**Kick-off: brake gear motor for machine builders**

Our customers build feed, indexing and packaging machines and fit a servo axis into each. They want a brake gear motor: servo motor, reduction gearing and holding brake in one unit that bolts into mounts they already have. We expect to sell 400 a year.

**Ratings**
- 470 W continuous in air up to 40 °C; 10:1 reduction; 14.5 N m at 300 rpm, 30 N m peak. The customer's drive can limit current.
- Emergency stop: 75 N m at the output.
- With power off, hold at least 40 N m at the output. Brake wear must be taken up at service without new parts.
- 1650 N across the shaft at mid-key together with 1600 N pushing inward; 20,000 h bearing life at 300 rpm.
- Backlash no more than 15 arc minutes.

**Fit**
- Shaft end 16 k6 x 28, key 5 x 5 x 22, M5 thread in the end, tip 36 mm from the mounting face. Pilot 52 h6 x 5. Four M5 threads on a 62 mm circle.
- The unit lies in a channel: 50 mm free from the shaft's axis to each side and below, 110 mm above (the customer's mating plug not counted), 370 mm behind the mounting face.
- One fitter lifts it in: 9 kg at most.
- IP54.

**Electrical**
- Cabinet supplies: 325 V DC link, 24 V for the brake, and a feedback input for a two-pole resolver at 7 V, 10 kHz.
- One 15-pole bayonet connector for everything, on a 36 mm square flange with holes on a 29 mm square.

**Money and means**
- Works cost €950. Tooling €25,000 in all.
- We are a turning and milling shop with a small winding bench. We cannot finish gear teeth after hardening.

## Design

**What the ratings and the channel ask**

1. **Speeds and torques.** At 3000 rpm, 470 W is 470 / 314 = 1.5 N m. Through 10:1 at 97 % that gives 14.5 N m at 300 rpm. The 30 N m peak needs 30 / 9.7 = 3.1 N m from the rotor. The 75 N m stop puts 7.5 N m on the input side.

2. **Everything on one centre line.** A plain pair of gears is simpler. With a 12-tooth pinion and a 120-tooth wheel at module 0.5, the motor sits 33 mm off the output. A motor 88 mm square then reaches 33 + 44 = 77 mm to the side or below, where 50 is free. Shifted upward, its connector stands at 132 mm, where 110 is free. Coaxial planetary gearing keeps the unit within 45 mm of the axis to the sides and below.

**Ten to one in a 70 mm gearhead**

3. **One stage, three planets.** A 12-tooth sun, 48-tooth planets and a 108-tooth ring give 1 + 108/12 = 10. Two stages would ease the sun but double the planets to be hobbed, hardened and finished outside, so the cost aim rules them out. In the stop each sun mesh carries 7.5 N m / 3 / 3 mm = 833 N on planets 11 mm wide. Sun and planets are 16MnCr5, case hardened. A gear shop hones the flanks.

4. **A separate ring gear in a steel housing.** As its own 42CrMo4 ring, it lets the broach run right through. It is pressed 0.05 mm tight into a C45 housing. Aluminium would be lighter, but 60 K of warming would open the seat by 57.5 x 11e-6 x 60 = 0.038 mm and take most of the grip.

5. **Taper rollers on the output.** The two bearings stand back to back with load centres 26.6 mm apart. Mid-key lies 28.2 mm beyond the front one, which therefore carries 1650 x 54.8 / 26.6 = 3.4 kN. Ball bearings 6005 (11.9 kN) would last about 2,400 h on that. The 32005 (27 kN) lasts 55,000 h, and 22,000 h with the thrust added. A nut clamps the inner rings on a spacer ground for 0.02 mm of preload. The output seal runs on that nut.

**Joining motor and gearhead without forcing a bearing**

6. **A rigid clamp, centred once.** The sun is pressed into a clamp hub with its own 6904 bearing. The hub grips the 14 mm motor shaft through a slit sleeve. The input flange, with 0.01 mm of play, centres the sun in the gearhead. The motor's pilot has 0.2 mm of room in the adapter, because a second close fit would fight the shaft. The clamp is tightened first, through a plugged hole, and the flange bolts after it.

**Motor**

7. **Magnet rotor in a shrunk stack.** The stack is 80 mm long with 18 slots; the rotor is 39.1 mm across with six poles and a 0.45 mm gap. Each of the four magnet rows is turned 5 degrees from the last, a quarter of the 20-degree slot pitch, to cancel most of the cogging. The stack sits 0.1 mm tight in its housing, and a pin in its notch holds the torque when heat loosens the fit. A 140 °C switch guards the class F winding.

**A brake that fits behind the motor**

8. **On the rotor, not the output.** The same friction faces on the output would need 40 / (2 x 0.3 x 0.024) = 2.8 kN of spring force to hold 40 N m. On the rotor, six springs of 59 N give 354 x 2 x 0.3 x 0.024 = 5.1 N m, or 51 N m at the output. At a friction of 0.38 it is about 6.4 N m, so the brake puts about 64 N m on the gearhead.

9. **Inside the motor's rear.** A separate brake between motor and gearhead would need an adapter, a shaft and bearings of its own, which the cost aim rules out. Three threaded sleeves set the 0.2 mm air gap and set it again after wear.

**Housings that €25,000 can tool**

10. **One profile, two lengths.** Stator and brake housings are sawn from one 6063 extrusion, 126 and 45 mm long. Die-cast housings would need a large die each. The budget goes to the lamination die instead, which makes 64,000 pieces a year. Shield, bearing plate, cover and cap are cut from 6061 bar. Aluminium here serves the mass limit.

**Leads, earth and water**

11. **One way out.** Motor leads pass a window in the bearing plate and a channel along the brake. Resolver leads come through a slot in the end cover. These and the brake's leads rise through one grommet into a milled box. Four keyed plugs join all leads to the connector's back, with slack to lift it. No lead crosses a moving joint. Earth has its own screw, and a pin tight in both housings carries it forward.

12. **IP54.** O-rings sit on the four housing spigots and the input flange, flat gaskets under cap, box, box cover and connector, and lip seals on both shafts.

**Making**
- Extruded, sawn and bored: both housings.
- Turned or milled from bar: other housings, adapter, input flange, shafts, hubs, nut, rings, sleeves, resolver clamps, brake magnet body. Ring gear and both hubs are also broached.
- Milled from block: terminal box and its cover.
- Stamped: laminations. Laser cut and ground: brake plates. Cut from sheet: gaskets. Coiled: brake springs.
- Hobbed here, honed outside: sun and planets.
- Bought: bearings, seals, resolver, magnets, coil, friction disc, connector, fasteners.

**Assembly and service**
1. Wind the stack, heat the housing to 180 °C, drop the stack in and pin it.
2. Build the rotor into the front shield, guide both into the stator and screw down.
3. Fit bearing plate, brake hub, counterplate and disc, then the brake magnet as one unit; set the gap.
4. Lead the plugs out, slide on the brake housing, close the cover with the resolver's stator in it, align the resolver, fit the cap.
5. Fit box, earth, plugs and connector.
6. Build the gearhead, stand it upright and lower the motor in; tighten clamp, then bolts; plug the hole.

For brake service, the connector is lifted, its plugs drawn and the earth lug unscrewed; then box, cap, cover and brake housing come off. The gearhead stays closed.

**Check against the brief**
- 470 W continuous at 40 °C: to be tested. Ratio 10:1: met, 1 + 108/12. 300 rpm: the same test must show that the winding reaches 3000 rpm under load.
- 14.5 N m and 30 N m peak: to be tested. The gearhead sets the peak, so the drive must be limited to 3.8 A. But by the rated 2.0 A that gives only 14.5 x 3.8 / 2.0 = 27.6 N m: the limit must be reset from the measured torque per ampere.
- 75 N m stop: to be tested. The sun is the weak spot: in a stop by the brake its contact stress is an estimated 2160 MPa against 2400, and only with its flanks relieved in honing. At 75 N m that becomes at least 2160 x √(75/64) = 2340, too close for an estimate: the tooth sum must be redone at that load, and sun and planets widened if it fails.
- Holding 40 N m: met, 51 N m at a friction of 0.3. Wear taken up without new parts: met, but the gap must be reset before it reaches about 0.45 mm, where the coil's pull nears its limit.
- Shaft loads for 20,000 h: to be tested. The front bearing works out at 22,000 h, and its preload, which that sum leaves out, eats into the margin; the life must be recalculated with it before release.
- Backlash 15 arc minutes: to be tested. Teeth give at most 0.06 / 30 rad and planet bearings 0.02 / 15 rad, together 11.5; a loose bearing adds to that.
- Shaft end, pilot and threads: met; 16.01 x 28 (k6), key 5 x 5 x 22, M5 in the end, tip at 36 mm; pilot 52.00 x 5 (h6); four M5 on 62 mm.
- Channel: met; 45 mm of 50 to the sides and below, 99 of 110 above, 333 of 370 behind the face.
- 9 kg: to be weighed. The first estimate is 7 kg; a tally of the pieces comes nearer 8, the price of a steel gearhead and an 80 mm stack.
- IP54: to be tested.
- Supplies, feedback and connector: met, with 4 power and 11 signal contacts on a 36 mm flange, holes on 29 mm; winding for 325 V, coil for 24 V, two-pole resolver for 7 V, 10 kHz.
- €950: not costed. The single gear stage, shared profile and bought standard parts serve it.
- Tooling €25,000: not costed. Laminations, profile and gaskets need dies, ring gear and clamp hub need broaches, and sun and planets a hob. Both budgets need quotes before release.

design.py (build123d, millimetres) builds the pieces and their assembly, and ends with product, the parts list, where each made piece names the folder of its shop programs. Its other words: bodies: what moves as one, the first standing still; joins: how the copies of a body hold; joints: a tree, each at 0 in the pose drawn; after: joints that move first; stops: copies that meet at the end of a range; couples: gears, screws, belts and cables; springs: their two ends; cables: drawn only; order: each copy with the way it comes from, and how far; show: about six seconds of the product at work; stands: false if it is held, hung or bolted down; mounted: what a wall, door or bench holds; planet: wheels on a carrier; yearly: how many are made in a year; spec: the ratings, loads, sizes and flows of such a product; drives: what moves each axis; tools: tool points with their payload. Part 1 of 3:

FILE: design.py
"""Brake gear motor: a 470 W servo motor with spring-applied brake, resolver and a 10:1 planetary gearhead."""

import math

from build123d import *

# Round pieces are built about their own z axis, which points to the output; their y axis points up.

# ---------------------------------------------------------------- threads and fits
PITCH = {2.5: 0.45, 3: 0.5, 4: 0.7, 5: 0.8, 6: 1, 7: 0.75, 8: 1, 22: 1}
FINE = (7, 8, 22)  # the sizes that have a fine pitch
TAP_DRILL = {2.5: 2.05, 3: 2.5, 4: 3.3, 5: 4.2, 6: 5, 7: 6.3, 22: 21}
CLEAR = {2.5: 2.9, 3: 3.4, 4: 4.5, 5: 5.5, 6: 7}
POINT = 140  # included angle of a drill's point
EDGE = 0.3  # broken edge
LEAD = 0.5  # lead-in of seats and shaft ends
SEAL_LEAD = 0.8  # lead-in where a seal passes
SLIP = 0.06  # play of a spigot, H8/f7
REGISTER = 0.01  # play of the spigot that centres the sun in the ring gear, H6/h5
K6 = 0.01  # a bearing seat over its nominal size
PRESS = 0.04  # the rotor's seat over its nominal size, s6 in the sleeve's H7
SHRINK = 0.1  # of the stack in its housing, which is heated to 180 C to take it; 0.03 is left when the motor is hot
R6, P7, P9 = 0.025, 0.03, 0.03  # the seats of a needle cup and of a taper bearing, and a keyway, under their nominal sizes
SEAL_FIT = 0.2  # a shaft seal's rubber jacket over its bore
CORD, CORD_GROOVE, CORD_DEEP = 1.5, 2.15, 1.15  # O-ring, and the width and depth of its groove
GASKET, GASKET_FITTED = 1, 0.8
PIN_D, PIN_HOLE, PIN_L, PIN_LONG, PIN_OUT = 2.5, 2.6, 8, 16, 2.5  # clocking pins
PIN_DEEP, PIN_ROOM = PIN_L - PIN_OUT, 3

# ---------------------------------------------------------------- standard parts
# ball bearings: bore, outside, width
FRONT_BEARING, REAR_BEARING, INPUT_BEARING = (15, 35, 11), (12, 32, 10), (20, 37, 9)
BALL, BALL_PLAY = 0.3, 0.05  # a ball's diameter as a share of outside less bore, and its room in the groove
# taper roller bearing 32005: bore, outside, width, and the width of its outer ring
TAPER_BORE, TAPER_D, TAPER_T, TAPER_CUP, TAPER_R = 25, 47, 15, 11.5, 0.6
TAPER_APEX, TAPER_ANGLE, TAPER_LEAN, TAPER_ROLLER = -65.2, 16, 14, 5.2  # where its cones meet, their angles, and a roller's diameter
# circlips DIN 471 and DIN 472: thickness, groove diameter, groove width, lug, back, plier hole, gap
SHAFT_CLIP = {12: (1, 11.5, 1.1, 3.3, 1.8, 1.7, 3.3), 15: (1, 14.3, 1.1, 3.6, 2.2, 1.7, 3.3), 20: (1.2, 19, 1.3, 4, 2.6, 2, 3.6)}
BORE_CLIP = {35: (1.5, 37, 1.6, 5.4, 3.4, 2.5, 6.8), 37: (1.5, 39, 1.6, 5.5, 3.6, 2.5, 6.8)}
MOTOR_SEAL, OUTPUT_SEAL = (15, 26, 7), (35, 47, 7)  # DIN 3760: shaft, bore, width
WAVE_D, WAVE_BORE, WAVE_T, WAVE_H = 31.6, 26.4, 0.4, 1.6  # WAVE_H: as fitted
WAVE_PRESS = 0.2  # it stands 3 high when free, and is drawn this far into its seats
NEEDLE_BEARING_BORE, NEEDLE_BEARING_OD, NEEDLE_BEARING_L = 8, 12, 10  # HK0810
NEEDLE_BEARING_NEEDLE, NEEDLE_BEARING_N, NEEDLE_BEARING_WALL = 1.5, 15, 0.5
THRUST_WASHER, BOLT_WASHER = (8, 14, 0.5), (6.4, 12, 1.6)
CAP_WASHER, EARTH_WASHER, TIE_WASHER, BOX_WASHER = (3.2, 7, 0.5), (4.3, 8, 0.5), (4.3, 7, 0.5), (3.2, 5.5, 0.45)
OUTPUT_KEY, BRAKE_KEY = (5, 22, 3), (4, 8, 2.5)  # DIN 6885 A: width, length, depth in the shaft

# ---------------------------------------------------------------- motor housings
BODY, FLAT, BEAD_R = 88, 68, 8.5  # the square, its flats, and the bead at each corner
CORNERS = (45, 135, 225, 315)
TIE_R, TIE_M, TIE_DEEP = 48, 4, 12  # corner screws
PIN_R = 53.2  # clocking pins, in the first corner
PROFILE_BORE, PROFILE_WALL, VOID_TOP, VOID_R = 77, 2, 29.5, 1.6  # the extrusion's bore and eight voids
BORE, FRONT_BORE = 80, 78
SPIGOT_L, CORD_FROM = 5.5, 1.5  # spigots, and the land at the root of each
STATOR_HOUSING_L, PLATE_T, BRAKE_HOUSING_L, COVER_T = 126, 6.5, 45, 7.5
SHIELD_L, FLANGE_T, NECK_L = 33, 6, 21
FLANGE_CORNER_D, NECK_FLATS, NECK_R = 114, 81, 1
NECK_LAND, NECK_STEP = 26, 1.5  # the neck's four lands, and the step along each of their edges
PILOT_D, PILOT_L, BOLT_R, BOLT_M = 80, 3, 50, 6  # IEC B5 style motor flange, pilot 80 j6
SHIELD_RECESS_D, SHIELD_RECESS_Z, SHIELD_FLOOR = 71, -24, -5
FRONT_BEARING_Z, SEAL_LIP_D, SEAL_LIP_T, SHIELD_RELIEF_D = -19, 23.5, 1.5, 30
KIDNEY_R, KIDNEY_W, SHIELD_KIDNEY, PLATE_KIDNEY = 28.5, 13, 54, 74  # pockets between the ribs, and their angles
SHIELD_KIDNEYS, PLATE_KIDNEYS = (0, 90, 180, 270), (90, 210, 330)
PLATE_HOLE_D, PLATE_FLOOR, BRAKE_FACE_Z = 26, 0.5, -3
WINDOW_Y, WINDOW = 30.8, (14, 7.5)  # the way of the stator's plugs and leads through the bearing plate
COVER_RECESS_D, COVER_HOLE_D, CAP_SEAT_DEEP, RESOLVER_SEAT_Z = 74.5, 31, 1.5, 5.5
TIE_SINK_D, TIE_SINK = 7.5, 4.2
COVER_SLOT_Y, COVER_SLOT = 21.8, (14, 5)  # the way of the resolver's plug and leads
CAP_D, CAP_L, CAP_EDGE_R = 55, 22.5, 2.5
CAP_WALL, CAP_FLOOR, CAP_BOSS_D, CAP_FILLET = 2, 2.5, 6.6, 3.5
CAP_SCREW_R, CAP_M = 22, 3
LABEL, LABEL_T, LABEL_R, LABEL_X, LABEL_Z = (52, 37), 0.2, 2, -133, -14

# ---------------------------------------------------------------- stator
LAMINATION_T, LAMINATIONS, SLOTS = 0.5, 160, 18
STACK_L = LAMINATION_T * LAMINATIONS
STACK_D, STACK_BORE, STACK_Z = BORE + SHRINK, 40, 23  # STACK_Z: from the rear end of the housing
TOOTH_W, SLOT_IN, SLOT_OUT, SLOT_R, SLOT_NECK_R, SLOT_MOUTH = 3.4, 21.4, 35, 2, 0.6, 2
STACK_TURN = 180 / SLOTS  # the stack lies with a tooth toward the rating plate
STACK_NOTCH_W, STACK_NOTCH = 2.6, 2.2  # behind that tooth: lines up the slots in the stacking jig, and takes the stator pin
STATOR_PIN_L, STATOR_PIN_Z = 6, 40  # through the housing's wall, under the rating plate
LINER_T, LINER_OUT, END_TURN_L, COIL_SPAN = 0.25, 2, 15, 3
END_TURNS = ((28.8, 36, 3, 12), (21.2, 28.4, 3, 12), (22.6, 34.6, 8.5, END_TURN_L))  # each phase: radii and heights
SWITCH, SWITCH_Y, SWITCH_AT = (5, 9, 4), 27, 3.5
LEAD_Z, PHASE_Y, PHASE_PITCH = 32.2, -2.2, 1.7  # the leads' height in the cable channel, the middle phase's place in it, and their spacing
SLEEVING, SLEEVING_WALL, SLEEVING_L = (5.3, 1.8), 0.4, 32  # a bore of 4, lying flat round the three phases
SLEEVING_IN = 4  # this much of it is laced into the end turns

# ---------------------------------------------------------------- rotor
AIR_GAP, BAND_T, MAGNET_T, MAGNET_W, POLES, MAGNET_ROWS, GLUE = 0.45, 0.3, 3, 15.5, 6, 4, 0.03
STAGGER = 360 / SLOTS / MAGNET_ROWS  # from row to row: one slot pitch in all, so that the rows' cogging cancels
ROTOR_D = STACK_BORE - 2 * AIR_GAP
SLEEVE_D = ROTOR_D - 2 * (BAND_T + MAGNET_T)
RING_D, RING_T, RING_HOLES, RING_HOLE_D, RING_HOLE_R = 38, 5, 12, 3, 14
RING_BORE = 17.98  # reamed undersize, so that the brass stays tight on the shaft when the rotor is hot
MOTOR_SHAFT_D, MOTOR_SHAFT_L = 14, 30
COLLAR_D, ROTOR_SEAT_D, REAR_COLLAR_D, HUB_SEAT_D = 20, 18, 16, 11.98
ROTOR_STOP_D, ROTOR_STOP_L = 23, 3  # the shoulder that the rotor is pressed against
ROTOR_LAND, ROTOR_RELIEF_D = 10, 17.8  # the sleeve is tight over this length at each end, and free between
NUT_M, NUT_THREAD_L, RELIEF_D, RELIEF_W = 8, 8, 6.4, 2

# ---------------------------------------------------------------- brake
BRAKE_D, COUNTERPLATE_D, BRAKE_PLAY, BRAKE_R, BRAKE_M, BRAKE_THREAD = 76, 74, 0.4, 33, 4, 10.5
BRAKE_SCREWS, BRAKE_SPRINGS = (30, 150, 270), (0, 60, 120, 180, 240, 300)
COUNTERPLATE_T, DISC_T, ARMATURE_T, BRAKE_GAP, MAGNET_BODY_T = 3, 5, 4.5, 0.2, 23
COUNTERPLATE_BORE, COUNTERPLATE_PIN_HOLE, DISC_D, DISC_PAD_BORE, DISC_RELIEF = 38, 3.5, 54, 42, 0.5
POLE_BORE, POLE_L, MAGNET_BODY_BORE = 20, 3, 24  # the inner pole widens toward the armature
# Hot and at 21.6 V the coil pulls 730 N across the gap as set, and still beats the springs at a gap of 0.45.
COIL_IN, COIL_OUT, COIL_DEEP, COIL_L, COIL_PLAY = 38, 57, 18, 17, 0.2
COIL_SLOT, COIL_SLOT_DEEP = (11, 12, 3), 6.5  # open to the pole face, so that the coil drops in with its leads on
NOTCH_W, NOTCH_Y, NOTCH_R = 14, 30.5, 3  # cable channel along the top of the brake
SPACER_M, SPACER_BORE, SPACER_SLOT, SPACER_IN, SPACER_THREAD = 7, 4.3, 7.3, 8, 7.5  # SPACER_IN: how far it is screwed into the magnet body
SPACER_FLATS, SPACER_HEAD, SPACER_NOSE_D, SPACER_NOSE_L, NOSE_SLOT = 9, 3.5, 6, 2, 6.2
SPACER_SINK, SPACER_TAP = 2, 11  # its hole in the magnet body: depth of the plain mouth, and of the thread
SPACER_L = SPACER_IN + BRAKE_GAP + ARMATURE_T + DISC_T
# Six springs of 59 N on two faces at 24 mm radius: 5.1 N m at a friction of 0.3, and 6.4 N m at the usual 0.38.
SPRING_D, SPRING_WIRE, SPRING_COILS, SPRING_FREE, SPRING_L, SPRING_HOLE = 6, 1, 9, 21.5, 15, 6.4
HUB_D, HUB_FLATS, HUB_L, HUB_COLLAR_D, HUB_COLLAR_L, HUB_KEYWAY, DISC_PLAY = 25, 20, 12, 18, 2, 1.8, 0.1

# ---------------------------------------------------------------- resolver, size 15
RESOLVER_D, RESOLVER_BODY_D, RESOLVER_L, RESOLVER_FLANGE, RESOLVER_GAP_D = 36.8, 34, 16, 5.5, 20.6
RESOLVER_ROTOR_D, RESOLVER_BORE = 20, 9.52
CLAMP_R, CLAMP_M, CLAMPS = 21.3, 2.5, (30, 150, 270)
CLAMP_D, CLAMP_LIP, CLAMP_HEEL_D = 8, 1.5, 5.6
CLAMP_BITE = 0.15  # the heel is this much short, so that the lip always bears first
CLAMP_HEEL = RESOLVER_FLANGE - (RESOLVER_SEAT_Z - CAP_SEAT_DEEP) - CLAMP_BITE

# ---------------------------------------------------------------- terminal box
BOX_X, BOX_W, BOX_L, BOX_R = -185.5, 36, 50, 2.5  # BOX_X: the connector's centre line
BOX_WALL, BOX_ROOM_R, BOX_TUNNEL_X = 2.5, 10.5, 8
OUTLET_PITCH, OUTLET_M, OUTLET_DEEP = 29, 2.5, 6  # cover and connector share one hole pattern
BOX_SCREWS, BOX_M = (19, 17), 3
BOX_PAD, LID_PAD_D, PAD_PLAY = (26, 24, 4), 31, 0.4  # bare pads inside the gaskets: they stop the squeeze, and earth box and cover
GASKET_WINDOW_R = 13.5  # the corners of the box gasket's window, which centre it on the pad
BOX_WINDOW_D, EARTH_SLOT_W, CABLE_HOLE_D, EARTH_Y, EARTH_M = 17, 10.5, 14, -11.2, 4
GROMMET_BORE, GROMMET_L, GROMMET_OUT, GROMMET_TIGHT = 13, 8, 3, 0.2  # lines the cable hole
LID_T, LID_DOME_D, LID_DOME_H, LID_SINK_D = 2.5, 31, 1.5, 5
SOCKET_FLANGE_T, SOCKET_D, SOCKET_H, SOCKET_RIM_D, SOCKET_RIM_H, SOCKET_BORE = 2.5, 28.5, 14, 25.5, 3.5, 22.5
SOCKET_FLOOR, SOCKET_BACK_D, SOCKET_BACK_L = 6, 22, 6
RAMP_W, RAMP_DEEP, RAMP_TURN, RAMP_RISE, RAMP_FROM = 2.6, 1.4, 80, 8, -55  # two bayonet ramps
POWER_CONTACT_D, SIGNAL_CONTACT_D, CONTACT_OUT = 1.6, 1, 8
CONTACT_COLLAR, CONTACT_COLLAR_L = 0.4, 3  # holds each contact in the insulator
PHASE_CONTACT_R, PHASE_CONTACTS, EARTH_CONTACT_Y = 8, (232, 270, 308), -2.6  # on one side, 7 clear of every signal contact
SIGNAL_PITCH, SIGNAL_ROWS = 3.5, ((2.2, 5), (5.3, 4), (8.3, 2))  # on the other side: each row's place and count
# keyed plugs in the connector's back: length, width, and place
PLUGS = {"power": (7, 7, 0, -6), "resolver": (4, 7, -6, 4.5), "brake": (3, 5, -0.5, 4.5), "switch": (3, 5, 5, 4.5)}
PLUG_H, PLUG_IN, PLUG_KEY, PLUG_TIGHT = 11, 5, (0.6, 1.2), 0.04
LUG_D, LUG_HOLE, LUG_T, LUG_BARREL, LUG_H, LUG_BARREL_L = 8, 4.3, 0.75, 3.3, 12, 5

# ---------------------------------------------------------------- gearhead
ADAPTER_W, ADAPTER_T, ADAPTER_CORNER_D, CORNER_NOTCH_W, CORNER_NOTCH = 90, 20, 118, 10, 6.7
ADAPTER_RECESS, ADAPTER_BORE, ADAPTER_SINK_D, ADAPTER_SINK_Z = 4, 48, 8, 10
PILOT_FREE = 0.2  # round the motor's pilot: its shaft alone centres the motor, so that no bearing is forced
PLUG_Z, PLUG_D, PLUG_L, PLUG_HOLLOW_D = 12, 11, 4, 6
PLUG_RIB_D, PLUG_RIB_W, PLUG_RIBS = 11.6, 0.8, (-3.2, -1.8)  # two ribs that the seat squeezes
KEY_WAY_D, KEY_WAY_LEAN, KEY_WAY_L = 6.5, 15, 32  # the hexagon key's way to the clamp screws
GEARBOX_D, GEARBOX_L, OUTPUT_PILOT_D, OUTPUT_PILOT_L = 70, 70, 52, 5
GROOVE_W, GROOVE_L, GROOVE_DEEP = 10, 22, 5.5
GEARBOX_SCREW_R, GEARBOX_M, GEARBOX_THREAD = 32, 4, 11.5
MOUNT_R, MOUNT_M, MOUNT_DEEP, MOUNTS = 31, 5, 10, (0, 90, 180, 270)
INPUT_D, INPUT_L, INPUT_NOSE, INPUT_SHOULDER_D, INPUT_BEARING_Z, INPUT_CORD_Z = 58, 12, 3, 32, 0.5, 4
INPUT_PLAY = 0.1  # end play of the input flange, so that the adapter always seats on the housing
RING_GEAR_D, RING_GEAR_L, RING_GEAR_PRESS = 57.5, 20, 0.05  # a ring of its own, so that the broach runs through
CARRIER_ROOM_D, SHOULDER_D, SHOULDER_L = 55, 42, 3  # behind the output bearings, and between them
MODULE, PRESSURE_ANGLE, SHIFT = 0.5, 20, 0.4
BACKLASH = 0.015  # on each gear: 6.9 arc minutes at the output at most, and 11.5 with 0.02 of play in the needle bearings
HONE = 0.015  # left on the thickness of the sun's and the planets' teeth, for honing after hardening
SUN_TEETH, PLANET_TEETH, RING_TEETH, PLANET_W = 12, 48, 108, 11
RATIO = 1 + RING_TEETH / SUN_TEETH
ORBIT_R, PLANETS = MODULE * (SUN_TEETH + PLANET_TEETH) / 2, (0, 120, 240)
CARRIER_D, CARRIER_L, CARRIER_HOLE_D, CARRIER_COLLAR_D, CARRIER_COLLAR_L = 50, 20, 16, 31, 1
CAGE_W, CAGE_R, CAGE_FLOOR, PLANET_PLAY = 29, 4, 2, 0.2  # the planets' windows
SUN_ROOM, STUB_ROOM_D, STUB_ROOM = 1, 7, 5.5  # the holes for the sun and its stub go this far into the front cheek
CAGE_H = PLANET_W + 2 * THRUST_WASHER[2] + PLANET_PLAY
CHEEK_T = (CARRIER_L - CAGE_H) / 2
PLANET_PIN_D, PLANET_PIN_HOLE, PLANET_PIN_DEEP = NEEDLE_BEARING_BORE, 7.97, 21.2  # an h5 raceway in a hole reamed to R7
BEARING_SPACER_D, BEARING_SPACER_BORE = 31, 25.1
BEARING_SPACER_STOCK = 0.45  # on each face of its blank: taper bearings come wider than their nominal size
OUTPUT_NUT_M, OUTPUT_NUT_RELIEF_D, OUTPUT_NUT_REACH = 22, 20.4, 0.5  # OUTPUT_NUT_REACH: the bearing overhangs its seat, so that the nut bears on it
SPANNER_HOLE_D, SPANNER_HOLE_R, SPANNER_HOLE_DEEP, OUTPUT_COLLAR_D = 3, 14.3, 4, 20  # the nut's holes for a pin spanner
OUTPUT_D, OUTPUT_L, OUTPUT_REACH, KEY_END = 16, 28, 36, 3  # 16 k6 shaft end, 36 from the mounting face
OUTPUT_M, OUTPUT_THREAD = 5, 10
OUTPUT_TURN = -45  # where the key points
CLAMP_HUB_D, CLAMP_HUB_L, CLAMP_BORE, CLAMP_BORE_L, SLIT_W = 34, 10, 16, 23.5, 1.5
CLAMP_NECK_D, CLAMP_NECK_L, CLAMP_SHOULDER_D, CLAMP_TAIL = 19, 2, 23, 2.8
CLAMP_SCREW_X, CLAMP_SCREW_M, CLAMP_SEAT_Y, CLAMP_SINK_D = 12, 4, 4, 7.5
CLAMP_NOSE_D, SUN_W, SUN_BEHIND, SUN_SHANK_L = 14, 12.5, 1, 6  # SUN_BEHIND: its teeth stand out behind the planets
SUN_ADDENDUM = 0.9  # shortened tips keep a land of 0.2, which the case doesn't harden through
SUN_STUB_D, SUN_STUB_L, SUN_CENTRE_D = 5, 4, 2  # the sun is hobbed and ground between this plain stub and a centre in its shank
# The sun's flanks are honed back by 0.006 toward the hub, to match its wind-up; that is too small to draw
SUN_BORE, SPLINE_D, SUN_SHANK_D = 5.8, 6.8, 6.82  # the hub's spline, and the sun's stubbed teeth that are pressed into it
BUSH_COLLAR_D, BUSH_COLLAR_L, BUSH_L, BUSH_SLIT = 18, 1, 21, 1

# ---------------------------------------------------------------- stations along x; the motor's flange face is 0
AXIS_H = ADAPTER_W / 2
X_STATOR_HOUSING = -SHIELD_L - STATOR_HOUSING_L
X_PLATE = X_STATOR_HOUSING - PLATE_T
X_BRAKE_HOUSING = X_PLATE - BRAKE_HOUSING_L
X_COVER = X_BRAKE_HOUSING - COVER_T
X_CAP = X_COVER + CAP_SEAT_DEEP - GASKET_FITTED - CAP_L
X_STACK = X_STATOR_HOUSING + STACK_Z
X_REAR_BEARING = X_PLATE + PLATE_FLOOR + WAVE_H
X_HUB = X_REAR_BEARING - HUB_L
X_COUNTERPLATE = X_PLATE + BRAKE_FACE_Z - COUNTERPLATE_T
X_ARMATURE = X_COUNTERPLATE - DISC_T - ARMATURE_T
X_MAGNET_BODY = X_ARMATURE - BRAKE_GAP - MAGNET_BODY_T
X_RESOLVER = X_COVER + RESOLVER_SEAT_Z - RESOLVER_L
X_SHAFT_END = X_RESOLVER - NUT_THREAD_L
X_CLAMP_HUB = PLUG_Z - CLAMP_HUB_L / 2
X_INPUT_BEARING = ADAPTER_T + INPUT_BEARING_Z
X_FACE = ADAPTER_T + GEARBOX_L
X_CARRIER = ADAPTER_T + INPUT_L + 1
X_PLANET = X_CARRIER + (CARRIER_L - PLANET_W) / 2
X_SUN = X_PLANET - SUN_BEHIND
X_INNER_BEARING = X_CARRIER + CARRIER_L + CARRIER_COLLAR_L
X_SHOULDER = X_INNER_BEARING + TAPER_T
X_OUTER_BEARING = X_SHOULDER + SHOULDER_L
X_OUTPUT_NUT = X_OUTER_BEARING + TAPER_T
X_PILOT = X_FACE + OUTPUT_PILOT_L
X_TIP = X_FACE + OUTPUT_REACH
X_OUTPUT_KEY = X_TIP - KEY_END - OUTPUT_KEY[1] / 2
X_BRAKE_KEY = X_HUB + HUB_L / 2
Z_BOX = BODY / 2 + GASKET_FITTED  # heights above the axis
Z_SOCKET = Z_BOX + BOX_W + GASKET_FITTED
Z_PLUG = Z_SOCKET - SOCKET_BACK_L + PLUG_IN - PLUG_H

UP = (Align.CENTER, Align.CENTER, Align.MIN)
DOWN = (Align.CENTER, Align.CENTER, Align.MAX)


# ================================================================ sketches and features that pieces share
def polar(radius, angle):
    return radius * math.cos(math.radians(angle)), radius * math.sin(math.radians(angle))


def circle_of(radius, angles, z=0, below=False):
    """Places on a circle at height z; below: for holes that enter the underside."""
    return [Location((*polar(radius, a), z), (180 * below, 0, 0)) for a in angles]


def chamfered(points):
    """A contour of (diameter, z) from corners (diameter, z) or (diameter, z, chamfer)."""
    out = []
    for i, (d, z, *size) in enumerate(points):
        if not size:
            out.append((d, z))
            continue
        for other in (points[i - 1], points[(i + 1) % len(points)]):
            length = math.hypot((other[0] - d) / 2, other[1] - z)
            out.append((d + (other[0] - d) * size[0] / length, z + (other[1] - z) * size[0] / length))
    return out


def half_section(points):
    """The half section of a turned piece."""
    with BuildSketch(Plane.XZ) as section:
        with BuildLine():
            Polyline(*[(d / 2, z) for d, z in chamfered(points)], close=True)
        make_face()
    return section.sketch


def groove(d0, d1, z, width):
    """The half section of a groove between two diameters, from z upward."""
    return half_section([(d0, z), (d1, z), (d1, z + width), (d0, z + width)])


def drilled(d, depth):
    """A blind hole with its drill point, down from z = 0."""
    with BuildPart() as hole:
        revolve(half_section([(0, 0), (d, 0), (d, -depth), (0, -depth - d / 2 / math.tan(math.radians(POINT / 2)))]), Axis.Z)
    return hole.part


def tapped(size, depth):
    """A blind thread, drilled three pitches deeper."""
    with BuildPart() as hole:
        add(drilled(TAP_DRILL[size], depth + 3 * PITCH[size]))
        Cylinder(size / 2, depth, align=DOWN)
    return hole.part


def body_outline():
    """The motor's square, with a bead set below the flats at each corner."""
    with BuildSketch() as outline:
        Rectangle(BODY, FLAT)
        Rectangle(FLAT, BODY)
        with GridLocations(FLAT, FLAT, 2, 2):
            Circle(BEAD_R)
    return outline.sketch


def extrusion_section():
    """The housing profile as extruded: a bore, and two voids beside each corner's screw boss."""
    side, inner = BODY / 2 - PROFILE_WALL, BORE / 2 + PROFILE_WALL
    with BuildSketch() as voids:
        Rectangle(2 * side, 2 * VOID_TOP)
        Circle(inner, mode=Mode.SUBTRACT)
        fillet(voids.vertices(), VOID_R)
    with BuildSketch() as section:
        add(body_outline())
        Circle(PROFILE_BORE / 2, mode=Mode.SUBTRACT)
        with PolarLocations(0, 2, angular_range=180):
            add(voids.sketch, mode=Mode.SUBTRACT)
    return section.sketch


def kidneys(angles, span):
    """Pockets round a bearing hub, with ribs between them."""
    with BuildSketch() as pockets:
        for angle in angles:
            with BuildLine(mode=Mode.PRIVATE) as middle:
                CenterArc((0, 0), KIDNEY_R, angle - span / 2, span)
            SlotArc(middle.wire(), KIDNEY_W)
    return pockets.sketch


def gear_flank(teeth, shift, thicker, root, tip, steps=2):
    """Points (radius, degrees from the tooth's middle) up an involute flank."""
    alpha, pitch = math.radians(PRESSURE_ANGLE), MODULE * teeth / 2
    base = pitch * math.cos(alpha)
    half = (MODULE * (math.pi / 2 + 2 * shift * math.tan(alpha)) + thicker) / (2 * pitch) + math.tan(alpha) - alpha
    start = max(root, base)
    radii = [start + (tip - start) * k / steps for k in range(steps + 1)]
    return [(r, math.degrees(half - math.tan(math.acos(base / r)) + math.acos(base / r))) for r in radii]


def gear_outline(teeth, shift, thicker, root, tip, rounded=False):
    """Involute teeth, one of them on +x; rounded: one arc joins the flanks at the root, as the hob leaves it."""
    flank, step = gear_flank(teeth, shift, thicker, root, tip), 360 / teeth
    (foot, wide), (_, narrow) = flank[0], flank[-1]
    edges, corner = [], foot if rounded else root
    for a in [k * step for k in range(teeth)]:
        for side in (-1, 1):
            edges.append(Edge.make_three_point_arc(*[polar(r, a + side * t) for r, t in flank]))
            if foot > corner:
                edges.append(Edge.make_line(polar(root, a + side * wide), polar(foot, a + side * wide)))
        edges.append(Edge.make_three_point_arc(polar(tip, a - narrow), polar(tip, a), polar(tip, a + narrow)))
        edges.append(Edge.make_three_point_arc(polar(corner, a + wide), polar(root, a + step / 2), polar(corner, a + step - wide)))
    return Face(Wire(edges))


def gear_radii(teeth, shift, dedendum=1.25, addendum=1):
    return MODULE * (teeth / 2 + shift - dedendum), MODULE * (teeth / 2 + shift + addendum)


SUN_RADII, PLANET_RADII = gear_radii(SUN_TEETH, SHIFT, addendum=SUN_ADDENDUM), gear_radii(PLANET_TEETH, -SHIFT)
RING_RADII = gear_radii(RING_TEETH, -SHIFT, 0.7, 1.25)  # its gaps are an outer gear's teeth; short tips clear the planets' root fillets


# ================================================================ motor housings
SHIELD_END = -SHIELD_L - SPIGOT_L
SHIELD_PILOT = [(PILOT_D, 0), (PILOT_D, PILOT_L, LEAD)]
SHIELD_SEAL_SEAT = [(MOTOR_SEAL[1], PILOT_L, SEAL_LEAD), (MOTOR_SEAL[1], PILOT_L - MOTOR_SEAL[2]), (SEAL_LIP_D, PILOT_L - MOTOR_SEAL[2])]
SHIELD_INSIDE = [
    (SEAL_LIP_D, PILOT_L - MOTOR_SEAL[2] - SEAL_LIP_T), (SHIELD_RELIEF_D, PILOT_L - MOTOR_SEAL[2] - SEAL_LIP_T),
    (SHIELD_RELIEF_D, FRONT_BEARING_Z + FRONT_BEARING[2]), (FRONT_BEARING[1], FRONT_BEARING_Z + FRONT_BEARING[2]),
    (FRONT_BEARING[1], SHIELD_RECESS_Z, LEAD), (SHIELD_RECESS_D, SHIELD_RECESS_Z), (SHIELD_RECESS_D, SHIELD_END, EDGE)]
SHIELD_SPIGOT = [(FRONT_BORE - SLIP, SHIELD_END, LEAD), (FRONT_BORE - SLIP, -SHIELD_L)]
SHIELD_CORD = (FRONT_BORE, FRONT_BORE - 2 * CORD_DEEP, -SHIELD_L - CORD_FROM - CORD_GROOVE, CORD_GROOVE)
SHIELD_CLIP = (FRONT_BEARING[1], BORE_CLIP[35][1], FRONT_BEARING_Z - BORE_CLIP[35][2], BORE_CLIP[35][2])


def flange_outline(width, corner_d):
    """A square whose corners lie on a circle."""
    with BuildSketch() as outline:
        Rectangle(width, width)
        Circle(corner_d / 2, mode=Mode.INTERSECT)
    return outline.sketch


def neck_outline():
    with BuildSketch() as outline:
        Rectangle(BODY, BODY)
        Rectangle(NECK_FLATS, NECK_FLATS, rotation=45, mode=Mode.INTERSECT)
        fillet(outline.vertices(), NECK_R)
    return outline.sketch


def neck_steps():
    """The steps along both edges of the neck's upper land."""
    with BuildSketch() as steps:
        with Locations((NECK_LAND / 2, BODY / 2 - NECK_STEP)):
            Rectangle(2 * NECK_STEP, 2 * NECK_STEP, align=(Align.MIN, Align.MIN))
        mirror(about=Plane.YZ)
    return steps.sketch


def make_front_shield():
    """Flange, neck and fixed bearing seat; z = 0 is the flange face."""
    with BuildPart() as shield:
        extrude(flange_outline(BODY, FLANGE_CORNER_D), -FLANGE_T)
        with BuildSketch(Plane.XY.offset(-FLANGE_T)):
            add(neck_outline())
            with PolarLocations(0, len(CORNERS)):
                add(neck_steps(), mode=Mode.SUBTRACT)
        extrude(amount=-NECK_L)
        with BuildSketch(Plane.XY.offset(-SHIELD_L)):
            add(body_outline())
        extrude(amount=SHIELD_L - FLANGE_T - NECK_L)
        Cylinder(SHIELD_RECESS_D / 2 + 1, SHIELD_L, align=DOWN, mode=Mode.SUBTRACT)
        revolve(half_section(SHIELD_PILOT + SHIELD_SEAL_SEAT + SHIELD_INSIDE + SHIELD_SPIGOT), Axis.Z)
        revolve(groove(*SHIELD_CORD), Axis.Z, mode=Mode.SUBTRACT)
        revolve(groove(*SHIELD_CLIP), Axis.Z, mode=Mode.SUBTRACT)
        with BuildSketch(Plane.XY.offset(SHIELD_RECESS_Z)):
            add(kidneys(SHIELD_KIDNEYS, SHIELD_KIDNEY))
        extrude(amount=SHIELD_FLOOR - SHIELD_RECESS_Z, mode=Mode.SUBTRACT)
        with Locations(circle_of(BOLT_R, CORNERS)):
            Hole(CLEAR[BOLT_M] / 2, FLANGE_T)
        with Locations(circle_of(TIE_R, CORNERS, -SHIELD_L, below=True)):
            Cylinder(CLEAR[TIE_M] / 2, SHIELD_L - FLANGE_T - NECK_L, align=DOWN, mode=Mode.SUBTRACT)
        with Locations(circle_of(PIN_R, CORNERS[:1], -SHIELD_L, below=True)):
            add(drilled(PIN_HOLE, PIN_ROOM), mode=Mode.SUBTRACT)
    return shield.part


STATOR_BORE = [
    (BORE + 2 * SEAL_LEAD, 0), (BORE, SEAL_LEAD), (BORE, STACK_Z + STACK_L), (FRONT_BORE, STACK_Z + STACK_L),
    (FRONT_BORE, STATOR_HOUSING_L - SEAL_LEAD), (FRONT_BORE + 2 * SEAL_LEAD, STATOR_HOUSING_L)]


def make_stator_housing():
    """A length of the profile, bored for the stack; z = 0 is its rear end."""
    with BuildPart() as housing:
        extrude(extrusion_section(), STATOR_HOUSING_L)
        revolve(half_section([(0, 0), *STATOR_BORE, (0, STATOR_HOUSING_L)]), Axis.Z, mode=Mode.SUBTRACT)
        with Locations(circle_of(TIE_R, CORNERS, STATOR_HOUSING_L) + circle_of(TIE_R, CORNERS, below=True)):
            add(tapped(TIE_M, TIE_DEEP), mode=Mode.SUBTRACT)
        with Locations(circle_of(PIN_R, CORNERS[:1], STATOR_HOUSING_L) + circle_of(PIN_R, CORNERS[:1], below=True)):
            add(drilled(PIN_D, PIN_DEEP), mode=Mode.SUBTRACT)
        with Locations(Location((BODY / 2, 0, STATOR_PIN_Z), (0, 90, 0))):
            Hole(PIN_D / 2, STATOR_PIN_L)
    return housing.part


PLATE_END = PLATE_T + SPIGOT_L
PLATE_FRONT_SPIGOT = [(BORE - SLIP, PLATE_T), (BORE - SLIP, PLATE_END, LEAD)]
PLATE_SEAT = [(REAR_BEARING[1], PLATE_END, LEAD), (REAR_BEARING[1], PLATE_FLOOR), (PLATE_HOLE_D, PLATE_FLOOR)]
PLATE_BRAKE_SEAT = [(PLATE_HOLE_D, BRAKE_FACE_Z, EDGE), (COUNTERPLATE_D + BRAKE_PLAY, BRAKE_FACE_Z), (COUNTERPLATE_D + BRAKE_PLAY, -SPIGOT_L, LEAD)]
PLATE_REAR_SPIGOT = [(BORE - SLIP, -SPIGOT_L, LEAD), (BORE - SLIP, 0)]
PLATE_CORDS = [(BORE, BORE - 2 * CORD_DEEP, z, CORD_GROOVE) for z in (PLATE_T + CORD_FROM, -CORD_FROM - CORD_GROOVE)]
PLATE_POCKET_Z = PLATE_FLOOR + 1


def make_bearing_plate():
    """Carries the floating bearing in front and the brake behind; z = 0 is the rear face of its rim."""
    with BuildPart() as plate:
        extrude(body_outline(), PLATE_T)
        Cylinder(COUNTERPLATE_D / 2, PLATE_T, align=UP, mode=Mode.SUBTRACT)
        revolve(half_section(PLATE_FRONT_SPIGOT + PLATE_SEAT + PLATE_BRAKE_SEAT + PLATE_REAR_SPIGOT), Axis.Z)
        for cord in PLATE_CORDS:
            revolve(groove(*cord), Axis.Z, mode=Mode.SUBTRACT)
        with BuildSketch(Plane.XY.offset(PLATE_END)):
            add(kidneys(PLATE_KIDNEYS, PLATE_KIDNEY))
        extrude(amount=PLATE_POCKET_Z - PLATE_END, mode=Mode.SUBTRACT)
        with BuildSketch(Plane.XY.offset(PLATE_POCKET_Z)):
            with Locations((0, WINDOW_Y)):
                SlotOverall(*WINDOW)
        extrude(amount=BRAKE_FACE_Z - PLATE_POCKET_Z, mode=Mode.SUBTRACT)
        with Locations(circle_of(BRAKE_R, BRAKE_SCREWS, BRAKE_FACE_Z, below=True)):
            add(tapped(BRAKE_M, BRAKE_THREAD), mode=Mode.SUBTRACT)
        with Locations(circle_of(TIE_R, CORNERS)):
            Hole(CLEAR[TIE_M] / 2)
        with Locations(circle_of(PIN_R, CORNERS[:1]) + circle_of(BRAKE_R, [0])):
            Hole(PIN_D / 2)
    return plate.part


BRAKE_HOUSING_BORE = [
    (BORE + 2 * SEAL_LEAD, 0), (BORE, SEAL_LEAD), (BORE, BRAKE_HOUSING_L - SEAL_LEAD), (BORE + 2 * SEAL_LEAD, BRAKE_HOUSING_L)]
BOX_SEAT_Z, BOX_SEAT_WALL = BOX_X - X_BRAKE_HOUSING, 7


def make_brake_housing():
    """A short length of the profile with the terminal box's holes on top; z = 0 is its rear end."""
    top = Plane((0, BODY / 2, BOX_SEAT_Z), x_dir=(0, 0, 1), z_dir=(0, 1, 0))
    with BuildPart() as housing:
        extrude(extrusion_section(), BRAKE_HOUSING_L)
        revolve(half_section([(0, 0), *BRAKE_HOUSING_BORE, (0, BRAKE_HOUSING_L)]), Axis.Z, mode=Mode.SUBTRACT)
        with Locations(circle_of(TIE_R, CORNERS)):
            Hole(CLEAR[TIE_M] / 2)
        with Locations(circle_of(PIN_R, CORNERS[:1], BRAKE_HOUSING_L) + circle_of(PIN_R, CORNERS[:1], below=True)):
            add(drilled(PIN_D, PIN_DEEP), mode=Mode.SUBTRACT)
        with BuildSketch(top):
            Circle(CABLE_HOLE_D / 2)
            with GridLocations(*BOX_SCREWS, 2, 2):
                Circle(BOX_M / 2)
            with Locations((0, EARTH_Y)):
                Circle(EARTH_M / 2)
        extrude(amount=-BOX_SEAT_WALL, mode=Mode.SUBTRACT)
    return housing.part


COVER_END = COVER_T + SPIGOT_L
COVER_SPIGOT = [(BORE - SLIP, COVER_T), (BORE - SLIP, COVER_END, LEAD)]
COVER_RECESS = [(COVER_RECESS_D, COVER_END, EDGE), (COVER_RECESS_D, COVER_T), (COVER_HOLE_D, COVER_T, EDGE)]
COVER_SEATS = [
    (COVER_HOLE_D, RESOLVER_SEAT_Z), (RESOLVER_D + SLIP, RESOLVER_SEAT_Z), (RESOLVER_D + SLIP, CAP_SEAT_DEEP, EDGE),
    (CAP_D + 0.2, CAP_SEAT_DEEP), (CAP_D + 0.2, 0, EDGE)]
COVER_CORD = (BORE, BORE - 2 * CORD_DEEP, COVER_T + CORD_FROM, CORD_GROOVE)


def make_end_cover():
    """Closes the brake housing and seats resolver and cap; z = 0 is its rear face."""
    with BuildPart() as cover:
        extrude(body_outline(), COVER_T)
        Cylinder(COVER_RECESS_D / 2, COVER_T, align=UP, mode=Mode.SUBTRACT)
        revolve(half_section(COVER_SPIGOT + COVER_RECESS + COVER_SEATS + [(BORE - SLIP, 0)]), Axis.Z)
        revolve(groove(*COVER_CORD), Axis.Z, mode=Mode.SUBTRACT)
        with Locations(circle_of(TIE_R, CORNERS, below=True)):
            CounterBoreHole(CLEAR[TIE_M] / 2, TIE_SINK_D / 2, TIE_SINK)
        with Locations(circle_of(PIN_R, CORNERS[:1], COVER_T)):
            add(drilled(PIN_HOLE, PIN_ROOM), mode=Mode.SUBTRACT)
        with Locations(circle_of(CAP_SCREW_R, (0, 180))):
            Hole(CAP_M / 2)
        with Locations(circle_of(CLAMP_R, CLAMPS)):
            Hole(CLAMP_M / 2)
        with BuildSketch():
            with Locations((0, COVER_SLOT_Y)):
                SlotOverall(*COVER_SLOT)
        extrude(amount=COVER_T, mode=Mode.SUBTRACT)
    return cover.part


def cap_room():
    """The cap's hollow, between the bosses of its two screws."""
    wall, boss = CAP_D / 2 - CAP_WALL, CAP_BOSS_D / 2
    centre, apart = wall - CAP_FILLET, boss + CAP_FILLET
    turn = math.degrees(math.acos((centre**2 + CAP_SCREW_R**2 - apart**2) / (2 * centre * CAP_SCREW_R)))
    on_wall, (x, y) = polar(wall, turn), polar(centre, turn)
    on_boss = (CAP_SCREW_R + (x - CAP_SCREW_R) * boss / apart, y * boss / apart)
    with BuildSketch() as room:
        with BuildLine():
            ThreePointArc((on_boss[0], -on_boss[1]), (CAP_SCREW_R - boss, 0), on_boss)
            mirror(RadiusArc(on_boss, on_wall, -CAP_FILLET), about=Plane.XZ)
            mirror(about=Plane.YZ)
            mirror(ThreePointArc(on_wall, (0, wall), (-on_wall[0], on_wall[1])), about=Plane.XZ)
        make_face()
    return room.sketch


def make_resolver_cap():
    """z = 0 is its closed end."""
    with BuildPart() as cap:
        Cylinder(CAP_D / 2, CAP_L, align=UP)
        fillet(cap.edges().sort_by(Axis.Z)[0], CAP_EDGE_R)
        chamfer(cap.edges().sort_by(Axis.Z)[-1], EDGE)
        with BuildSketch(Plane.XY.offset(CAP_FLOOR)):
            add(cap_room())
        extrude(amount=CAP_L, mode=Mode.SUBTRACT)
        with Locations(circle_of(CAP_SCREW_R, (0, 180))):
            Hole(CLEAR[CAP_M] / 2)
    return cap.part


def make_cap_gasket():
    with BuildPart() as gasket:
        with BuildSketch():
            Circle(CAP_D / 2)
            add(cap_room(), mode=Mode.SUBTRACT)
            with GridLocations(2 * CAP_SCREW_R, 0, 2, 1):
                Circle(CLEAR[CAP_M] / 2, mode=Mode.SUBTRACT)
        extrude(amount=GASKET)
    return gasket.part


def make_rating_plate():
    with BuildPart() as plate:
        with BuildSketch():
            RectangleRounded(*LABEL, LABEL_R)
        extrude(amount=LABEL_T)
    return plate.part


# ================================================================ stator
def slot_outline(less=0):
    """One winding slot, on +x, between teeth with parallel sides."""
    half = math.radians(180 / SLOTS)
    sides = [(x, x * math.tan(half) - (TOOTH_W / 2 + less) / math.cos(half)) for x in (SLOT_IN + less, SLOT_OUT - less)]
    with BuildSketch() as slot:
        Polygon(*[(x, -y) for x, y in sides], *sides[::-1], align=None)
        fillet(slot.vertices().group_by(Axis.X)[-1], SLOT_R - less)
        fillet(slot.vertices().group_by(Axis.X)[0], SLOT_NECK_R - less)
    return slot.sketch


def stack_notch():
    with BuildSketch() as notch:
        with PolarLocations(STACK_D / 2, 1, start_angle=-STACK_TURN):
            RectangleRounded(2 * STACK_NOTCH, STACK_NOTCH_W, EDGE)
    return notch.sketch


def make_lamination():
    with BuildPart() as lamination:
        with BuildSketch():
            Circle(STACK_D / 2)
            Circle(STACK_BORE / 2, mode=Mode.SUBTRACT)
            with PolarLocations(0, SLOTS):
                add(slot_outline(), mode=Mode.SUBTRACT)
            with PolarLocations(SLOT_IN, SLOTS):
                Rectangle(2 * SLOT_MOUTH, SLOT_MOUTH, mode=Mode.SUBTRACT)
            add(stack_notch(), mode=Mode.SUBTRACT)
        extrude(amount=LAMINATION_T)
    return lamination.part


def make_slot_liners():
    """Aramid paper in every slot, closed at the mouth by its wedge; z = 0 is the stack's rear face."""
    with BuildPart() as liners:
        with BuildSketch(Plane.XY.offset(-LINER_OUT)):
            with PolarLocations(0, SLOTS):
                add(slot_outline())
                add(slot_outline(LINER_T), mode=Mode.SUBTRACT)
        extrude(amount=STACK_L + 2 * LINER_OUT)
    return liners.part

def make_winding():
    """Nine coils, three to a phase, each over three slot pitches; z = 0 is the stack's rear face."""
    pitch, legs = 360 / SLOTS, END_TURN_L - 4
    sweep_angle = (COIL_SPAN + 0.9) * pitch
    with BuildPart() as winding:
        with BuildSketch(Plane.XY.offset(-legs)):
            with PolarLocations(0, SLOTS):
                add(slot_outline(LINER_T))
        extrude(amount=STACK_L + 2 * legs)
        for phase, (inner, outer, low, high) in enumerate(END_TURNS):
            with BuildPart(mode=Mode.PRIVATE) as heads:
                with BuildSketch(Plane.XZ):
                    with Locations([((inner + outer) / 2, z) for z in (-(low + high) / 2, STACK_L + (low + high) / 2)]):
                        RectangleRounded(outer - inner, high - low, 2)
                revolve(axis=Axis.Z, revolution_arc=sweep_angle)
            with PolarLocations(0, POLES // 2, start_angle=(2 * phase + COIL_SPAN / 2 - 1) * pitch - sweep_angle / 2):
                add(heads.part)
        add(make_lead_sleeving(), rotation=(0, 0, -STACK_TURN), mode=Mode.SUBTRACT)
    return winding.part


def make_thermal_switch():
    with BuildPart() as switch:
        Box(*SWITCH, align=DOWN)
        fillet(switch.edges().filter_by(Axis.Z), 1.5)
    return switch.part


def make_lead_sleeving():
    """Keeps the phase leads off the edges of counterplate and armature; z = 0 is the stack's rear face."""
    with BuildPart() as sleeving:
        with BuildSketch(Plane.XY.offset(SLEEVING_IN - END_TURN_L)):
            with Locations((PHASE_Y, LEAD_Z)):
                SlotOverall(*[size + 2 * SLEEVING_WALL for size in SLEEVING])
                SlotOverall(*SLEEVING, mode=Mode.SUBTRACT)
        extrude(amount=-SLEEVING_L)
    return sleeving.part


# ================================================================ rotor
X_ROTOR_SEAT = X_STACK + STACK_L + RING_T
MAGNET_PLACES = [(row, pole * 360 / POLES + row * STAGGER) for row in range(MAGNET_ROWS) for pole in range(POLES)]
SHAFT_FRONT = [
    (MOTOR_SHAFT_D, MOTOR_SHAFT_L, LEAD), (MOTOR_SHAFT_D, 0), (FRONT_BEARING[0] + K6, 0, EDGE),
    (FRONT_BEARING[0] + K6, FRONT_BEARING_Z), (COLLAR_D, FRONT_BEARING_Z, EDGE)]
SHAFT_MIDDLE = [
    (COLLAR_D, X_ROTOR_SEAT + ROTOR_STOP_L), (ROTOR_STOP_D, X_ROTOR_SEAT + ROTOR_STOP_L, EDGE), (ROTOR_STOP_D, X_ROTOR_SEAT),
    (ROTOR_SEAT_D + PRESS, X_ROTOR_SEAT), (ROTOR_SEAT_D + PRESS, X_STACK - RING_T - 1, LEAD), (REAR_COLLAR_D, X_STACK - RING_T - 1)]
SHAFT_REAR = [
    (REAR_COLLAR_D, X_REAR_BEARING + REAR_BEARING[2], EDGE), (REAR_BEARING[0] + K6, X_REAR_BEARING + REAR_BEARING[2]),
    (REAR_BEARING[0] + K6, X_REAR_BEARING), (HUB_SEAT_D, X_REAR_BEARING - EDGE), (HUB_SEAT_D, X_RESOLVER + RESOLVER_L, EDGE),
    (RESOLVER_BORE - 0.02, X_RESOLVER + RESOLVER_L), (RESOLVER_BORE - 0.02, X_RESOLVER + RELIEF_W, EDGE), (NUT_M, X_RESOLVER + RELIEF_W),
    (NUT_M, X_SHAFT_END, SEAL_LEAD)]
SHAFT_GROOVES = [
    (FRONT_BEARING[0] + 1, SHAFT_CLIP[15][1], FRONT_BEARING_Z + FRONT_BEARING[2], SHAFT_CLIP[15][2]),
    (REAR_BEARING[0], SHAFT_CLIP[12][1], X_HUB - SHAFT_CLIP[12][2], SHAFT_CLIP[12][2]),
    (NUT_M, RELIEF_D, X_RESOLVER, RELIEF_W),
    (COLLAR_D, ROTOR_RELIEF_D, X_STACK + ROTOR_LAND, STACK_L - 2 * ROTOR_LAND)]


def keyway(key, shaft_d, z):
    """A closed keyway on the +x side of a shaft, with its middle at z."""
    with BuildSketch(Plane((shaft_d / 2 - key[2], 0, z), x_dir=(0, 0, 1), z_dir=(1, 0, 0))) as slot:
        SlotOverall(key[1], key[0] - P9)
    return slot.sketch


def make_motor_shaft():
    """z = 0 is the shoulder in the plane of the motor flange."""
    with BuildPart() as shaft:
        revolve(half_section([(0, MOTOR_SHAFT_L), *SHAFT_FRONT, *SHAFT_MIDDLE, *SHAFT_REAR, (0, X_SHAFT_END)]), Axis.Z)
        for cut in SHAFT_GROOVES:
            revolve(groove(*cut), Axis.Z, mode=Mode.SUBTRACT)
        extrude(keyway(BRAKE_KEY, REAR_BEARING[0], X_BRAKE_KEY), BRAKE_KEY[0], mode=Mode.SUBTRACT)
    return shaft.part


def bush_section(bore, outside, length, lead=EDGE):
    """Corners of a plain ring that stands on z = 0."""
    return [(outside, 0, EDGE), (outside, length, EDGE), (bore, length, lead), (bore, 0, lead)]


def make_rotor_sleeve():
    with BuildPart() as sleeve:
        revolve(half_section(bush_section(ROTOR_SEAT_D, SLEEVE_D, STACK_L, LEAD)), Axis.Z)
    return sleeve.part


def make_balance_ring():
    """Its holes are opened up to balance the rotor."""
    with BuildPart() as ring:
        revolve(half_section(bush_section(RING_BORE, RING_D, RING_T, LEAD)), Axis.Z)
        with PolarLocations(RING_HOLE_R, RING_HOLES):
            Hole(RING_HOLE_D / 2)
    return ring.part


def make_magnet():
    with BuildPart() as magnet:
        with BuildSketch():
            Circle(ROTOR_D / 2 - BAND_T)
            Circle(SLEEVE_D / 2 + GLUE, mode=Mode.SUBTRACT)
            Rectangle(ROTOR_D, MAGNET_W, align=(Align.MIN, Align.CENTER), mode=Mode.INTERSECT)
        extrude(amount=STACK_L / MAGNET_ROWS)
    return magnet.part


def make_rotor_band():
    with BuildPart() as band:
        revolve(groove(ROTOR_D - 2 * BAND_T + GLUE, ROTOR_D, 0, STACK_L), Axis.Z)
    return band.part


# ================================================================ brake
def cable_notch():
    with BuildSketch() as notch:
        with Locations((0, NOTCH_Y)):
            RectangleRounded(NOTCH_W, NOTCH_W, NOTCH_R, align=(Align.CENTER, Align.MIN))
    return notch.sketch


def sleeve_slots(width):
    """Three slots, open to the rim, for the spacer sleeves."""
    with BuildSketch() as slots:
        with PolarLocations(BRAKE_R + width / 2, len(BRAKE_SCREWS), start_angle=BRAKE_SCREWS[0]):
            SlotCenterToCenter(width, width)
    return slots.sketch


def make_counterplate():
    """A pin clocks it on the bearing plate; its slots take the sleeves' noses, and so centre the magnet body."""
    with BuildPart() as plate:
        with BuildSketch():
            Circle(COUNTERPLATE_D / 2)
            Circle(COUNTERPLATE_BORE / 2, mode=Mode.SUBTRACT)
            add(cable_notch(), mode=Mode.SUBTRACT)
            add(sleeve_slots(NOSE_SLOT), mode=Mode.SUBTRACT)
            with Locations((BRAKE_R, 0)):
                Circle(COUNTERPLATE_PIN_HOLE / 2, mode=Mode.SUBTRACT)
        extrude(amount=COUNTERPLATE_T)
    return plate.part


def make_armature():
    """Three slots slide on the spacer sleeves and pass the braking torque to them."""
    with BuildPart() as armature:
        with BuildSketch():
            Circle(BRAKE_D / 2)
            Circle(POLE_BORE / 2, mode=Mode.SUBTRACT)
            add(cable_notch(), mode=Mode.SUBTRACT)
            add(sleeve_slots(SPACER_SLOT), mode=Mode.SUBTRACT)
        extrude(amount=ARMATURE_T)
    return armature.part


MAGNET_BODY_INSIDE = [
    (POLE_BORE, MAGNET_BODY_T, EDGE), (POLE_BORE, MAGNET_BODY_T - POLE_L),
    (MAGNET_BODY_BORE, MAGNET_BODY_T - POLE_L - (MAGNET_BODY_BORE - POLE_BORE) / 2), (MAGNET_BODY_BORE, 0, EDGE)]


def coil_slot():
    """The way of the coil's leads, from its groove into the cable channel."""
    with BuildSketch() as slot:
        with Locations((0, (COIL_OUT / 2 + NOTCH_Y) / 2)):
            RectangleRounded(*COIL_SLOT)
    return slot.sketch


def make_magnet_body():
    """z = 0 is its back; the coil's groove and the springs' pockets open to the armature."""
    with BuildPart() as body:
        revolve(half_section([(BRAKE_D, 0, EDGE), (BRAKE_D, MAGNET_BODY_T, EDGE), *MAGNET_BODY_INSIDE]), Axis.Z)
        revolve(groove(COIL_IN, COIL_OUT, MAGNET_BODY_T - COIL_DEEP, COIL_DEEP), Axis.Z, mode=Mode.SUBTRACT)
        extrude(cable_notch(), MAGNET_BODY_T, mode=Mode.SUBTRACT)
        with BuildSketch(Plane.XY.offset(MAGNET_BODY_T)):
            add(coil_slot())
        extrude(amount=-COIL_SLOT_DEEP, mode=Mode.SUBTRACT)
        with Locations(circle_of(BRAKE_R, BRAKE_SPRINGS, MAGNET_BODY_T)):
            Hole(SPRING_HOLE / 2, SPRING_L - BRAKE_GAP)
        with Locations(circle_of(BRAKE_R, BRAKE_SCREWS, MAGNET_BODY_T)):
            add(tapped(SPACER_M, SPACER_TAP), mode=Mode.SUBTRACT)
            CounterBoreHole(CLEAR[BRAKE_M] / 2, SPACER_SLOT / 2, SPACER_SINK)
    return body.part


def make_brake_coil():
    with BuildPart() as coil:
        revolve(half_section(bush_section(COIL_IN + COIL_PLAY, COIL_OUT - COIL_PLAY, COIL_L)), Axis.Z)
    return coil.part


def make_brake_spring():
    with BuildPart() as spring:
        revolve(groove(SPRING_D - 2 * SPRING_WIRE, SPRING_D, 0, SPRING_L), Axis.Z)
    return spring.part


SPACER_CORNERS = SPACER_FLATS / math.cos(math.radians(30))
SPACER_SHANK = [(SPACER_M, 0, LEAD), (SPACER_M, SPACER_L - SPACER_HEAD), (SPACER_CORNERS + 1, SPACER_L - SPACER_HEAD)]
SPACER_NOSE = [(SPACER_CORNERS + 1, SPACER_L), (SPACER_NOSE_D, SPACER_L), (SPACER_NOSE_D, SPACER_L + SPACER_NOSE_L, EDGE)]


def make_spacer_sleeve():
    """Screwed into the magnet body, it sets the air gap, and sets it again after wear; its head keeps armature and springs captive."""
    with BuildPart() as sleeve:
        extrude(hexagon(SPACER_FLATS, 0), SPACER_L + SPACER_NOSE_L)
        revolve(half_section([*SPACER_SHANK, *SPACER_NOSE, (SPACER_BORE, SPACER_L + SPACER_NOSE_L), (SPACER_BORE, 0)]), Axis.Z, mode=Mode.INTERSECT)
    return sleeve.part


HUB_OUTSIDE = [(HUB_D, 0, LEAD), (HUB_D, HUB_L - HUB_COLLAR_L, EDGE), (HUB_COLLAR_D, HUB_L - HUB_COLLAR_L), (HUB_COLLAR_D, HUB_L, EDGE)]
HUB_INSIDE = [(REAR_BEARING[0], HUB_L, EDGE), (REAR_BEARING[0], 0, EDGE)]


def make_brake_hub():
    """A keyed square on which the disc floats; its collar bears on the rear bearing's inner ring."""
    with BuildPart() as hub:
        revolve(half_section(HUB_OUTSIDE + HUB_INSIDE), Axis.Z)
        Box(HUB_FLATS, HUB_FLATS, HUB_L, rotation=(0, 0, 45), align=UP, mode=Mode.INTERSECT)
        Box(REAR_BEARING[0] / 2 + HUB_KEYWAY, BRAKE_KEY[0], HUB_L, align=(Align.MIN, Align.CENTER, Align.MIN), mode=Mode.SUBTRACT)
    return hub.part


def make_friction_disc():
    with BuildPart() as disc:
        Cylinder(DISC_D / 2, DISC_T, align=UP)
        with Locations((0, 0, 0), (0, 0, DISC_T)):
            Cylinder(DISC_PAD_BORE / 2, 2 * DISC_RELIEF, mode=Mode.SUBTRACT)
        with BuildSketch():
            RectangleRounded(HUB_FLATS + DISC_PLAY, HUB_FLATS + DISC_PLAY, 2, rotation=45)
        extrude(amount=DISC_T, mode=Mode.SUBTRACT)
    return disc.part


# ================================================================ resolver
def make_resolver_stator():
    """z = 0 is its rear end; the servo flange is at the front."""
    step = RESOLVER_L - RESOLVER_FLANGE
    with BuildPart() as stator:
        revolve(half_section([
            (RESOLVER_BODY_D, 0, LEAD), (RESOLVER_BODY_D, step), (RESOLVER_D, step), (RESOLVER_D, RESOLVER_L, LEAD),
            (RESOLVER_GAP_D, RESOLVER_L, LEAD), (RESOLVER_GAP_D, 0, LEAD)]), Axis.Z)
    return stator.part


def make_resolver_rotor():
    with BuildPart() as rotor:
        revolve(half_section(bush_section(RESOLVER_BORE, RESOLVER_ROTOR_D, RESOLVER_L)), Axis.Z)
    return rotor.part


CLAMP_OUTSIDE = [(CLAMP_D, 0, EDGE), (CLAMP_D, CLAMP_LIP), (CLAMP_HEEL_D, CLAMP_LIP), (CLAMP_HEEL_D, CLAMP_LIP + CLAMP_HEEL)]


def make_resolver_clamp():
    """Its lip presses the resolver's flange, its heel tips down on the end cover."""
    with BuildPart() as clamp:
        revolve(half_section([*CLAMP_OUTSIDE, (CLEAR[CLAMP_M], CLAMP_LIP + CLAMP_HEEL), (CLEAR[CLAMP_M], 0)]), Axis.Z)
    return clamp.part


# ================================================================ terminal box
BOX_FRONT = BOX_L - BOX_W / 2
BOX_ROOM = BOX_W - 2 * BOX_WALL


def box_outline():
    """The box from above; the origin is on the connector's centre line."""
    with BuildSketch() as outline:
        with Locations((-BOX_W / 2, 0)):
            Rectangle(BOX_L, BOX_W, align=(Align.MIN, Align.CENTER))
        fillet(outline.vertices().group_by(Axis.X)[0], BOX_R)
    return outline.sketch


def box_window():
    """The opening in the box's floor for the leads and the earth lug."""
    with BuildSketch() as window:
        Circle(BOX_WINDOW_D / 2)
        RectangleRounded(EARTH_SLOT_W, BOX_ROOM / 2, 4, align=(Align.CENTER, Align.MAX))
    return window.sketch
